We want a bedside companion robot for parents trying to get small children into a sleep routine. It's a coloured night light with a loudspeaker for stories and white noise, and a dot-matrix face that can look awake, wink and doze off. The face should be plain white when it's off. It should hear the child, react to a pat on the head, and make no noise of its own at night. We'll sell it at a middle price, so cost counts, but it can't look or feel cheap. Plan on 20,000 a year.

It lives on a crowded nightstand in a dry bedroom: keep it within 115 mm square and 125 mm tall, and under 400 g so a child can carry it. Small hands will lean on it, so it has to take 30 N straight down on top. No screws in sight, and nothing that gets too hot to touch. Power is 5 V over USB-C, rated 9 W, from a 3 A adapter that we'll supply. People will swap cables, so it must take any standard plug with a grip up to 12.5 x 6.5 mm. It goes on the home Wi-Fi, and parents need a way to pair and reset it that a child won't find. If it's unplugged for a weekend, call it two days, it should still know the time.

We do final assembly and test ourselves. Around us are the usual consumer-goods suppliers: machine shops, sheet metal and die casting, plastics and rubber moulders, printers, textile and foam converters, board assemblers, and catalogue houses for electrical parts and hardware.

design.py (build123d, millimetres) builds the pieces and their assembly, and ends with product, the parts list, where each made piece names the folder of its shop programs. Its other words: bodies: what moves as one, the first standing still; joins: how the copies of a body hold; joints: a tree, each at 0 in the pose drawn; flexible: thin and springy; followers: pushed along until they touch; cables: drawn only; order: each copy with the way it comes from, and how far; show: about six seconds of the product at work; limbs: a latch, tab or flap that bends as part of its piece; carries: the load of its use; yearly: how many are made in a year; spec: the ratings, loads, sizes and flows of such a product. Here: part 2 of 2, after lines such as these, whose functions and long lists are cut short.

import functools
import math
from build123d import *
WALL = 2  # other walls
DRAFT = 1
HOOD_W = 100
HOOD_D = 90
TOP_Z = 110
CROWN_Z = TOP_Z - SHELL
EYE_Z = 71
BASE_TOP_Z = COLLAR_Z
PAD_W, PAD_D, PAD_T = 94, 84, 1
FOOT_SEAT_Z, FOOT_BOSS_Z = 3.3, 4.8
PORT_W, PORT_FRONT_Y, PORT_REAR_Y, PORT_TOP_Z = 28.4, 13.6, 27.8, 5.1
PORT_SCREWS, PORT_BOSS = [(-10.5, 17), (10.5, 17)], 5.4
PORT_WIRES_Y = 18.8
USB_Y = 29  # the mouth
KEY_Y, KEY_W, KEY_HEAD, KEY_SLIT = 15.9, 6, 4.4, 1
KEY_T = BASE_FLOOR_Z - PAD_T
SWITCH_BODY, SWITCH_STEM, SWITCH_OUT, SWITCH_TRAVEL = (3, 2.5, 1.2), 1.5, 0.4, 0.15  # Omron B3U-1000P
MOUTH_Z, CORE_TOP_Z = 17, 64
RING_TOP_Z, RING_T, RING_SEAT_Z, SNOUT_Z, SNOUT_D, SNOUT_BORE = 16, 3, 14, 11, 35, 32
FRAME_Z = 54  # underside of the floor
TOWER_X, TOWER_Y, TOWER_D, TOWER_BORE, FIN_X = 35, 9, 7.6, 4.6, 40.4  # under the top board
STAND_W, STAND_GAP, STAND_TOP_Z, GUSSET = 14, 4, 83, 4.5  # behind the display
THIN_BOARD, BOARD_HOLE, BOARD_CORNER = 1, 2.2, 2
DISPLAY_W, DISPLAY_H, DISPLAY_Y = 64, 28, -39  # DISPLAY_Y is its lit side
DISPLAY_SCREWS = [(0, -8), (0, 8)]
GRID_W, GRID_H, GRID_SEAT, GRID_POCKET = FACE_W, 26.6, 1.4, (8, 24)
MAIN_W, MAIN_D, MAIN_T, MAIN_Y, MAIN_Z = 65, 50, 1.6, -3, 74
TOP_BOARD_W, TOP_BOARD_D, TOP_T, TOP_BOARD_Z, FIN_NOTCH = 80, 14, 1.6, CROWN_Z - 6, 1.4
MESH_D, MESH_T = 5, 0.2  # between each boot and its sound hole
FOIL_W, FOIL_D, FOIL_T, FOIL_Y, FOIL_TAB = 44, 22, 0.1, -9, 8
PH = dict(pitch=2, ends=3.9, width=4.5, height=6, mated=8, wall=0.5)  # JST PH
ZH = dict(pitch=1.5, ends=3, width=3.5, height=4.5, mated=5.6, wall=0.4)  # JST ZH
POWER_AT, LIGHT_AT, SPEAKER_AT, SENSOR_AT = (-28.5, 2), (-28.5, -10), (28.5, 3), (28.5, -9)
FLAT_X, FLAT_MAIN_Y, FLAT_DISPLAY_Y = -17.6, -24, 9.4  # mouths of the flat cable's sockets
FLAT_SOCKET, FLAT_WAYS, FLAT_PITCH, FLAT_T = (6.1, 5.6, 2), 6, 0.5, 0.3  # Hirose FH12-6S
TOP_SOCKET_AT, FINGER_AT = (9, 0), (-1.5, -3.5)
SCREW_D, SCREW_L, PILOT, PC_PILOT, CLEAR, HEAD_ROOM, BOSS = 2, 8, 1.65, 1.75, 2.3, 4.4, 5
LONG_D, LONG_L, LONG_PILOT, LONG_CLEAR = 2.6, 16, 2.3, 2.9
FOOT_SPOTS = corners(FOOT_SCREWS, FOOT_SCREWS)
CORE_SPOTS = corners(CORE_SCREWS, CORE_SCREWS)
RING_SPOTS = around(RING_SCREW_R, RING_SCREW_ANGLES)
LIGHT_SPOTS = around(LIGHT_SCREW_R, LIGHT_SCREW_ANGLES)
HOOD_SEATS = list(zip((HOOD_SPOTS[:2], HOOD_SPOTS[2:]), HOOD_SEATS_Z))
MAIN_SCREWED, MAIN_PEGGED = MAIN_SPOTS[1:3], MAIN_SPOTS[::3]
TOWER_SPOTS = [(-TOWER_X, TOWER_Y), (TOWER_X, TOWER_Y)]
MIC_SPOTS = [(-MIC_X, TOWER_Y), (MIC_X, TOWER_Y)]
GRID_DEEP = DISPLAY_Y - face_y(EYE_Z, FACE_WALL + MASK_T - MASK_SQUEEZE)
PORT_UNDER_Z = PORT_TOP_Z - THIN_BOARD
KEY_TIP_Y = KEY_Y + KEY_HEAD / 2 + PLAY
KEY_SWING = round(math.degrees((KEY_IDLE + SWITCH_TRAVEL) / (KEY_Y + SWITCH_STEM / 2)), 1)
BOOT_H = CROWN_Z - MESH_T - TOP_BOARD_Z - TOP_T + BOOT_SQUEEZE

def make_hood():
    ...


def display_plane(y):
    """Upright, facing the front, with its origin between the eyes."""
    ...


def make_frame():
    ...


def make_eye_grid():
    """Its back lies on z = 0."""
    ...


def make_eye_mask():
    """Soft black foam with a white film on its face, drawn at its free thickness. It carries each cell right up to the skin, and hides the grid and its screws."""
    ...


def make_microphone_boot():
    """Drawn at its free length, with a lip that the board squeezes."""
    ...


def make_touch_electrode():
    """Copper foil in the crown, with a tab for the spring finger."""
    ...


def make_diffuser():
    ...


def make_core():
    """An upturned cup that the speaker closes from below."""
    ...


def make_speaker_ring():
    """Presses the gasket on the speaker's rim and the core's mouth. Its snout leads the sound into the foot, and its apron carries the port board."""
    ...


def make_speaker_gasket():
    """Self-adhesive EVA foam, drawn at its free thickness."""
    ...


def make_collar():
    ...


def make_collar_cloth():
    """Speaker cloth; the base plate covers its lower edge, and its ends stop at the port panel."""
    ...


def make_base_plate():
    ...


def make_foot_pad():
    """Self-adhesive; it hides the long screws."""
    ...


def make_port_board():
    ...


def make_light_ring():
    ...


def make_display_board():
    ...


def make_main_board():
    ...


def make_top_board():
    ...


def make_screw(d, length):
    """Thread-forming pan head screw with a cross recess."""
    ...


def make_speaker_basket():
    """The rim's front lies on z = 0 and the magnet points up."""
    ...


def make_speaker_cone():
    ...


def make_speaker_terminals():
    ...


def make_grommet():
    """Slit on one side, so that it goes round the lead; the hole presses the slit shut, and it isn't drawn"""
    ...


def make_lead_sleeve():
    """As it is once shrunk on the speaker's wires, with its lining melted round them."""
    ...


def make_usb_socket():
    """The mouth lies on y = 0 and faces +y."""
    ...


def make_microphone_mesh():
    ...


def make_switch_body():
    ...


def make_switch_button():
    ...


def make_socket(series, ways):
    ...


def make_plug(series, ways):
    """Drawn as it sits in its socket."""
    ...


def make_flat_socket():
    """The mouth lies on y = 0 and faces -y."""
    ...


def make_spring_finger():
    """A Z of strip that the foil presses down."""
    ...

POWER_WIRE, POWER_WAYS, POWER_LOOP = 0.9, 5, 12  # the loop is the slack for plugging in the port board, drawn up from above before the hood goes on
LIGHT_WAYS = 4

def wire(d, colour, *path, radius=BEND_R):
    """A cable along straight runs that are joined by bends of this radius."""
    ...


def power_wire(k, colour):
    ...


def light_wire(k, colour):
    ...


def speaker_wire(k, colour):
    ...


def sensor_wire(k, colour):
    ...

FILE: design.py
def flat_core(k):
    x, mid = FLAT_X + k * FLAT_PITCH, FLAT_SOCKET[2] / 2
    back, mouth, low_z, high_z = DISPLAY_Y + THIN_BOARD + mid, MAIN_Y + FLAT_MAIN_Y, MAIN_Z + MAIN_T + mid, EYE_Z + DISPLAY_H / 2 + GUSSET
    return wire(FLAT_T, "white", (x, back, EYE_Z + FLAT_DISPLAY_Y - 2), (x, back, high_z), (x, mouth - GUSSET, high_z), (x, mouth - GUSSET, low_z), (x, mouth + 2, low_z), radius=2.5)


if __name__ == "__main__":
    screw, long_screw, mesh = make_screw(SCREW_D, SCREW_L), make_screw(LONG_D, LONG_L), make_microphone_mesh()
    boot, flat_socket, sensor_socket, sensor_plug = make_microphone_boot(), make_flat_socket(), make_socket(ZH, 8), make_plug(ZH, 8)
    power_socket, power_plug = make_socket(ZH, POWER_WAYS), make_plug(ZH, POWER_WAYS)
    upturned, across = Rot(X=180), Rot(Z=90)
    on_main, on_top = Pos(0, MAIN_Y, MAIN_Z + MAIN_T), Pos(0, TOWER_Y, TOP_BOARD_Z)
    on_display, behind_display = display_plane(DISPLAY_Y).location, display_plane(DISPLAY_Y + THIN_BOARD).location
    assembly = Compound(children=[
        Location() * make_base_plate(),  # Base plate-1
        Location() * make_foot_pad(),  # Foot pad-1
        Location() * make_collar(),  # Collar-1
        Location() * make_collar_cloth(),  # Collar cloth-1
        Location((0, 0, PORT_UNDER_Z)) * make_port_board(),  # Port board-1
        Location((0, USB_Y, PORT_TOP_Z)) * make_usb_socket(),  # USB socket-1
        Location((0, KEY_Y, PORT_UNDER_Z)) * upturned * make_switch_body(),  # Reset switch-1
        Location((0, KEY_Y, PORT_UNDER_Z)) * upturned * make_switch_button(),  # Reset switch button-1
        *[Pos(x, y, FOOT_SEAT_Z) * upturned * long_screw for x, y in FOOT_SPOTS],  # Long screw
        Location() * make_diffuser(),  # Diffuser-1
        Location() * make_core(),  # Core-1
        Location((0, 0, CORE_TOP_Z - WALL)) * make_grommet(),  # Grommet-1
        Location((0, 0, CORE_TOP_Z - WALL * 0.75)) * make_lead_sleeve(),  # Lead sleeve-1
        Location((0, 0, MOUTH_Z)) * make_speaker_basket(),  # Speaker-1
        Location((0, 0, MOUTH_Z)) * make_speaker_cone(),  # Speaker cone-1
        Location((0, 0, MOUTH_Z)) * make_speaker_terminals(),  # Speaker terminals-1
        Location((0, 0, RING_TOP_Z)) * make_speaker_gasket(),  # Speaker gasket-1
        Location() * make_speaker_ring(),  # Speaker ring-1
        *[Pos(x, y, RING_SEAT_Z) * upturned * screw for x, y in RING_SPOTS],  # Screw
        Location() * make_frame(),  # Frame-1
        Location((0, 0, FRAME_Z - THIN_BOARD)) * make_light_ring(),  # Light ring-1
        *[Pos(x, y, FRAME_Z - THIN_BOARD) * upturned * screw for x, y in LIGHT_SPOTS],  # Screw
        *[Pos(x, y, CORE_TOP_Z + WALL) * screw for x, y in CORE_SPOTS],  # Screw
        *[Pos(x, y, PORT_UNDER_Z) * upturned * screw for x, y in PORT_SCREWS],  # Screw
        behind_display * make_display_board(),  # Display board-1
        behind_display * Pos(FLAT_X, FLAT_DISPLAY_Y) * upturned * flat_socket,  # Flat cable socket-1
        on_display * make_eye_grid(),  # Eye grid-1
        *[on_display * Pos(x, y, GRID_SEAT) * screw for x, y in DISPLAY_SCREWS],  # Screw
        on_display * Pos(Z=GRID_DEEP) * Rot(X=-DRAFT) * make_eye_mask(),  # Eye mask-1
        Location((0, MAIN_Y, MAIN_Z)) * make_main_board(),  # Main board-1
        *[Pos(x, y, MAIN_Z + MAIN_T) * screw for x, y in MAIN_SCREWED],  # Screw
        on_main * Pos(FLAT_X, FLAT_MAIN_Y) * flat_socket,  # Flat cable socket-2
        on_main * Pos(*POWER_AT) * across * power_socket,  # Power socket-1
        on_main * Pos(*POWER_AT) * across * power_plug,  # Power plug-1
        Location((0, PORT_WIRES_Y, PORT_TOP_Z)) * power_socket,  # Power socket-2
        Location((0, PORT_WIRES_Y, PORT_TOP_Z)) * power_plug,  # Power plug-2
        on_main * Pos(*LIGHT_AT) * across * make_socket(ZH, LIGHT_WAYS),  # Light socket-1
        on_main * Pos(*LIGHT_AT) * across * make_plug(ZH, LIGHT_WAYS),  # Light plug-1
        on_main * Pos(*SPEAKER_AT) * across * make_socket(PH, 2),  # Speaker socket-1
        on_main * Pos(*SPEAKER_AT) * across * make_plug(PH, 2),  # Speaker plug-1
        on_main * Pos(*SENSOR_AT) * across * sensor_socket,  # Sensor socket-1
        on_main * Pos(*SENSOR_AT) * across * sensor_plug,  # Sensor plug-1
        on_top * make_top_board(),  # Top board-1
        on_top * Pos(*TOP_SOCKET_AT) * upturned * sensor_socket,  # Sensor socket-2
        on_top * Pos(*TOP_SOCKET_AT) * upturned * sensor_plug,  # Sensor plug-2
        on_top * Pos(*FINGER_AT, TOP_T) * make_spring_finger(),  # Spring finger-1
        *[Pos(x, y, TOP_BOARD_Z + TOP_T) * screw for x, y in TOWER_SPOTS],  # Screw
        Location() * make_hood(),  # Hood-1
        Location((0, FOIL_Y, CROWN_Z - FOIL_T)) * make_touch_electrode(),  # Touch electrode-1
        *[Pos(x, y, CROWN_Z - MESH_T) * mesh for x, y in MIC_SPOTS],  # Microphone mesh
        *[Pos(x, y, CROWN_Z - MESH_T - BOOT_H) * boot for x, y in MIC_SPOTS],  # Microphone boot
        *[Pos(x, y, seat_z - WALL) * upturned * screw for spots, seat_z in HOOD_SEATS for x, y in spots],  # Screw
    ])

ABOVE, BELOW, FRONT = [0, 0, 1], [0, 0, -1], [0, -1, 0]
SPEAKER = "full-range loudspeaker 40 x 18, round, 4 ohm, 3 W, with its lead soldered on"
SWITCH = "tactile switch Omron B3U-1000P, surface mount, 1.5 N"


def made(folder, material, finish):
    return {"folder": folder, "material": material, "finish": finish}


def bought(name, material, finish, grams):
    return {"bought": name, "material": material, "finish": finish, "grams": grams}


def put(copies, way, travel):
    return {"put": copies, "from": way, "travel": travel}


def numbers(name, first, last):
    return [f"{name}-{k}" for k in range(first, last + 1)]


product = {
    "name": "Sleep habit companion robot",
    "yearly": 20000,
    "pieces": {
        "Hood": made("hood", "PC", "#e0e0e2 translucent plastic"),
        "Diffuser": made("diffuser", "PC", "#1ef0ea translucent plastic"),
        "Collar": made("collar", "ABS", "#a6a8a6 plastic"),
        "Collar cloth": made("collar_cloth", "fabric", "#aeb0ae fabric"),
        "Base plate": made("base_plate", "PBT-GF30", "#b0b1b0 plastic"),  # glass-filled, so that it hardly bends under a hand on the hood's edge
        "Foot pad": made("foot_pad", "rubber EPDM", "#a8a9a8 rubber"),
        "Core": made("core", "PC", "white plastic"),
        "Speaker ring": made("speaker_ring", "PBT-GF30", "white plastic"),  # glass-filled, as it bears the gasket's push for life
        "Speaker gasket": made("speaker_gasket", "foam", "black foam"),
        "Frame": made("frame", "PC-ABS", "#d2d3d4 plastic"),
        "Eye grid": made("eye_grid", "ABS", "black plastic"),
        "Eye mask": made("eye_mask", "foam", "white foam"),  # open-cell polyurethane, 5 kPa at its squeeze; its film isn't drawn
        "Microphone boot": made("microphone_boot", "silicone", "#d8d8d8 rubber"),
        "Touch electrode": made("touch_electrode", "copper", "copper"),
        "Port board": made("port_board", "FR4", "green"),
        "Light ring": made("light_ring", "FR4", "white"),
        "Display board": made("display_board", "FR4", "white"),
        "Main board": made("main_board", "FR4", "green"),
        "Top board": made("top_board", "FR4", "green"),
        "Speaker": bought(SPEAKER, "zinc steel", "zinc steel", 43),
        "Speaker cone": {**bought(SPEAKER, "paper", "black", 0.6), "flexible": True},
        "Speaker terminals": bought(SPEAKER, "epoxy board with solder pads", "green", 0.1),
        "Grommet": bought("split rubber grommet for an 8 mm hole, 2.2 bore, 2 mm panel", "rubber", "black rubber", 0.4),
        "Lead sleeve": bought("adhesive-lined heat-shrink tube 3:1, 4.8 mm, cut to 8", "polyolefin", "black plastic", 0.05),
        "USB socket": bought("USB-C socket GCT USB4125, 6 contacts, 5 V 3 A", "stainless steel 304", "nickel", 0.6),
        "Reset switch": bought(SWITCH, "pa6", "black plastic", 0.02),
        "Reset switch button": bought(SWITCH, "pom", "white plastic", 0.003),
        "Microphone mesh": bought("self-adhesive acoustic mesh 5 x 0.2, water-repellent polyester, 25 micron", "PET", "white plastic", 0.004),
        "Flat cable socket": bought("flat cable socket Hirose FH12-6S-0.5SH, 0.5 A", "pa6", "#e6dcc3 plastic", 0.1),
        "Power socket": bought("header JST B5B-ZR, 1 A a contact, 2 A on its doubled contacts", "pa6", "#f0ead8 plastic", 0.15),
        "Power plug": bought("plug JST ZHR-5, 1 A a contact, 2 A on its doubled contacts", "pa6", "white plastic", 0.15),
        "Light socket": bought("header JST B4B-ZR, 1 A", "pa6", "#f0ead8 plastic", 0.1),
        "Light plug": bought("plug JST ZHR-4, 1 A", "pa6", "white plastic", 0.1),
        "Speaker socket": bought("header JST B2B-PH-K, 2 A", "pa6", "#f0ead8 plastic", 0.15),
        "Speaker plug": bought("plug JST PHR-2, 2 A", "pa6", "white plastic", 0.1),
        "Sensor socket": bought("header JST B8B-ZR, 1 A", "pa6", "#f0ead8 plastic", 0.25),
        "Sensor plug": bought("plug JST ZHR-8, 1 A", "pa6", "white plastic", 0.2),
        "Spring finger": {**bought("surface-mount spring contact, 5.5 free height", "phosphor bronze", "gold", 0.03), "flexible": True},
        "Screw": {"bought": "TAPPING 2x8"},
        "Long screw": {"bought": "TAPPING 2.6x16"},
    },
    "bodies": {"case": ["Base plate-1"], "button": ["Reset switch button-1"]},
    "joins": [
        # Pad, gasket, mask, meshes and foil are stuck on by adhesive film, whose thickness isn't drawn
        ["Foot pad-1", "Base plate-1", "glue"],
        ["Speaker gasket-1", "Speaker ring-1", "glue"],
        ["Collar cloth-1", "Collar-1", "glue"],
        ["Eye mask-1", "Eye grid-1", "glue"],
        ["Touch electrode-1", "Hood-1", "glue"],
        *[[copy, "Hood-1", "glue"] for copy in numbers("Microphone mesh", 1, 2)],
        *[[copy, "Hood-1", "press"] for copy in numbers("Microphone boot", 1, 2)],
        ["Grommet-1", "Core-1", "press"],
        ["Lead sleeve-1", "Grommet-1", "press"],
        *[[copy, "Port board-1", "solder"] for copy in ("USB socket-1", "Reset switch-1", "Power socket-2")],
        ["Flat cable socket-1", "Display board-1", "solder"],
        *[[copy, "Main board-1", "solder"] for copy in ("Flat cable socket-2", "Power socket-1", "Light socket-1", "Speaker socket-1", "Sensor socket-1")],
        *[[copy, "Top board-1", "solder"] for copy in ("Sensor socket-2", "Spring finger-1")],
        # The plugs hold by their contacts and the maker's friction lock, drawn as a tight body
        *[[f"{lead} plug-{k}", f"{lead} socket-{k}", "press"] for lead, k in (("Power", 1), ("Power", 2), ("Light", 1), ("Speaker", 1), ("Sensor", 1), ("Sensor", 2))],
    ],
    "joints": [
        {"name": "click", "type": "slide", "on": "case", "moves": "button", "at": [0, KEY_Y, PORT_UNDER_Z], "axis": ABOVE, "range": [0, SWITCH_TRAVEL]},
    ],
    "limbs": [{"name": "reset", "of": "Base plate-1", "box": [[-(KEY_W + KEY_SLIT) / 2, 0, 0], [(KEY_W + KEY_SLIT) / 2, KEY_TIP_Y + KEY_SLIT / 2, BASE_TOP_Z]],
               "at": [0, 0, PAD_T + KEY_T / 2], "axis": [1, 0, 0], "range": [0, KEY_SWING]}],  # until the switch bottoms
    "followers": [{"joint": "click", "between": ["Reset switch button-1", "reset"], "toward": -1}],
    # Rails
    #   5 V, 2 A: USB-C socket, surge diode and 2 A resettable fuse on the port board; power lead (26 AWG, two cores each way); soft start on the main board.
    #     All loads at their peaks take 1.9 A. The adapter, an accessory, is USB-C 5 V 3 A; the processor reads what a source offers and how far it sags, and dims to suit; it holds the light to 0.45 A while the speaker plays
    #   5 V switched, 0.6 A: current-limited switch on the main board; light ring by its lead. A thermistor on the ring turns the switch off at about 70 C, whatever the firmware does
    #   3.3 V, 0.4 A: step-down converter on the main board, which holds down to 3.5 V in; radio module, and the top board by the sensor lead
    # Loads and inputs
    #   speaker: MAX98357A on 5 V, its gain strapped to 6 dB (0.75 A at a crest), speaker lead;  12 SK6812 RGBW: level shifter, light lead
    #   98 white LEDs: AiP1640 with a 3.6 V regulator of its own (0.15 A from 5 V), flat cable
    #   two I2S microphones, light sensor (I2C), touch chip and its foil: sensor lead
    #   the source's CC voltage and the reset switch (pairing; held long, factory reset): fifth core of the power lead, to an analogue input
    #   Nothing is driven, so there is no stop button.
    "cables": [
        *[power_wire(k, colour) for k, colour in zip((-2, -1, 0, 1, 2), ("red", "red", "black", "black", "yellow"))],
        *[light_wire(k, colour) for k, colour in zip((-1.5, -0.5, 0.5, 1.5), ("red", "green", "black", "yellow"))],
        *[speaker_wire(k, colour) for k, colour in zip((-0.5, 0.5), ("red", "black"))],
        *[sensor_wire(k - 3.5, colour) for k, colour in enumerate(("red", "black", *["grey"] * 6))],
        *[flat_core(k - (FLAT_WAYS - 1) / 2) for k in range(FLAT_WAYS)],  # one flat cable, drawn core by core
    ],
    # Leads come with their plugs crimped on. The speaker's plug goes ahead of it through the core's hole. The power lead goes through the frame's window before the light ring,
    # and through the saddle's window before the speaker ring is screwed on, as the core's channel then covers that window. It is plugged in at both ends while all is open,
    # so that no shell hangs on a lead. Only the plugs are listed
    "order": [
        {"put": ["Core-1"]},
        {"group": "frame", "steps": [{"put": ["Frame-1"]}, put(["Light ring-1"], BELOW, 20), put(numbers("Screw", 5, 7), BELOW, 20)]},
        put(["@frame"], ABOVE, 35),
        put(numbers("Screw", 8, 11), ABOVE, 45),
        put(["Speaker-1", "Speaker cone-1", "Speaker terminals-1"], BELOW, 30),
        {"group": "ring", "steps": [{"put": ["Speaker ring-1"]}, put(["Speaker gasket-1"], ABOVE, 10)]},
        put(["@ring"], BELOW, 15),
        put(numbers("Screw", 1, 4), BELOW, 20),
        {"group": "port", "steps": [
            {"put": ["Port board-1"]},
            put(["USB socket-1", "Power socket-2"], ABOVE, 10),
            put(["Reset switch-1", "Reset switch button-1"], BELOW, 10),
            put(["Power plug-2"], ABOVE, 5)]},
        put(["@port"], BELOW, 12),
        put(numbers("Screw", 12, 13), BELOW, 12),
        {"group": "seal", "steps": [{"put": ["Grommet-1"]}, put(["Lead sleeve-1"], BELOW, 10)]},
        put(["@seal"], ABOVE, 10),
        {"group": "display", "steps": [{"put": ["Display board-1"]}, put(["Flat cable socket-1"], [0, 1, 0], 10), put(["Eye grid-1"], FRONT, 10)]},
        put(["@display"], FRONT, 20),
        put(numbers("Screw", 14, 15), FRONT, 15),
        put(["Eye mask-1"], FRONT, 10),
        {"group": "main", "steps": [{"put": ["Main board-1"]}, put(["Flat cable socket-2", "Power socket-1", "Light socket-1", "Speaker socket-1", "Sensor socket-1"], ABOVE, 10)]},
        put(["@main"], ABOVE, 40),
        put(numbers("Screw", 16, 17), ABOVE, 40),
        put(["Power plug-1", "Light plug-1", "Speaker plug-1"], ABOVE, 10),
        {"group": "top", "steps": [{"put": ["Top board-1"]}, put(["Sensor socket-2"], BELOW, 10), put(["Spring finger-1"], ABOVE, 10), put(["Sensor plug-2"], BELOW, 10)]},
        put(["@top"], ABOVE, 15),
        put(numbers("Screw", 18, 19), ABOVE, 15),
        put(["Sensor plug-1"], ABOVE, 10),
        {"group": "hood", "steps": [
            {"put": ["Hood-1"]},
            put(["Touch electrode-1", *numbers("Microphone mesh", 1, 2)], BELOW, 70),
            put(numbers("Microphone boot", 1, 2), BELOW, 70)]},
        put(["@hood"], ABOVE, 70),
        put(numbers("Screw", 20, 23), BELOW, 60),
        put(["Diffuser-1"], BELOW, 55),
        {"group": "foot", "steps": [{"put": ["Collar-1"]}, put(["Collar cloth-1"], BELOW, 15), put(["Base plate-1"], BELOW, 15)]},
        put(["@foot"], BELOW, 15),
        put(numbers("Long screw", 1, 4), BELOW, 25),
        put(["Foot pad-1"], BELOW, 10),
    ],
    "show": [
        {"move": {"reset": KEY_SWING}, "seconds": 0.5},
        {"move": {"reset": 0}, "seconds": 0.5},
        {"light": True, "seconds": 5},
    ],
    "carries": [{"on": ["Hood-1"], "newtons": 30}],  # a hand on the crown
    "spec": {"size": [HOOD_W, HOOD_D, TOP_Z], "grams": 360, "volts": 5, "watts": 9},
}
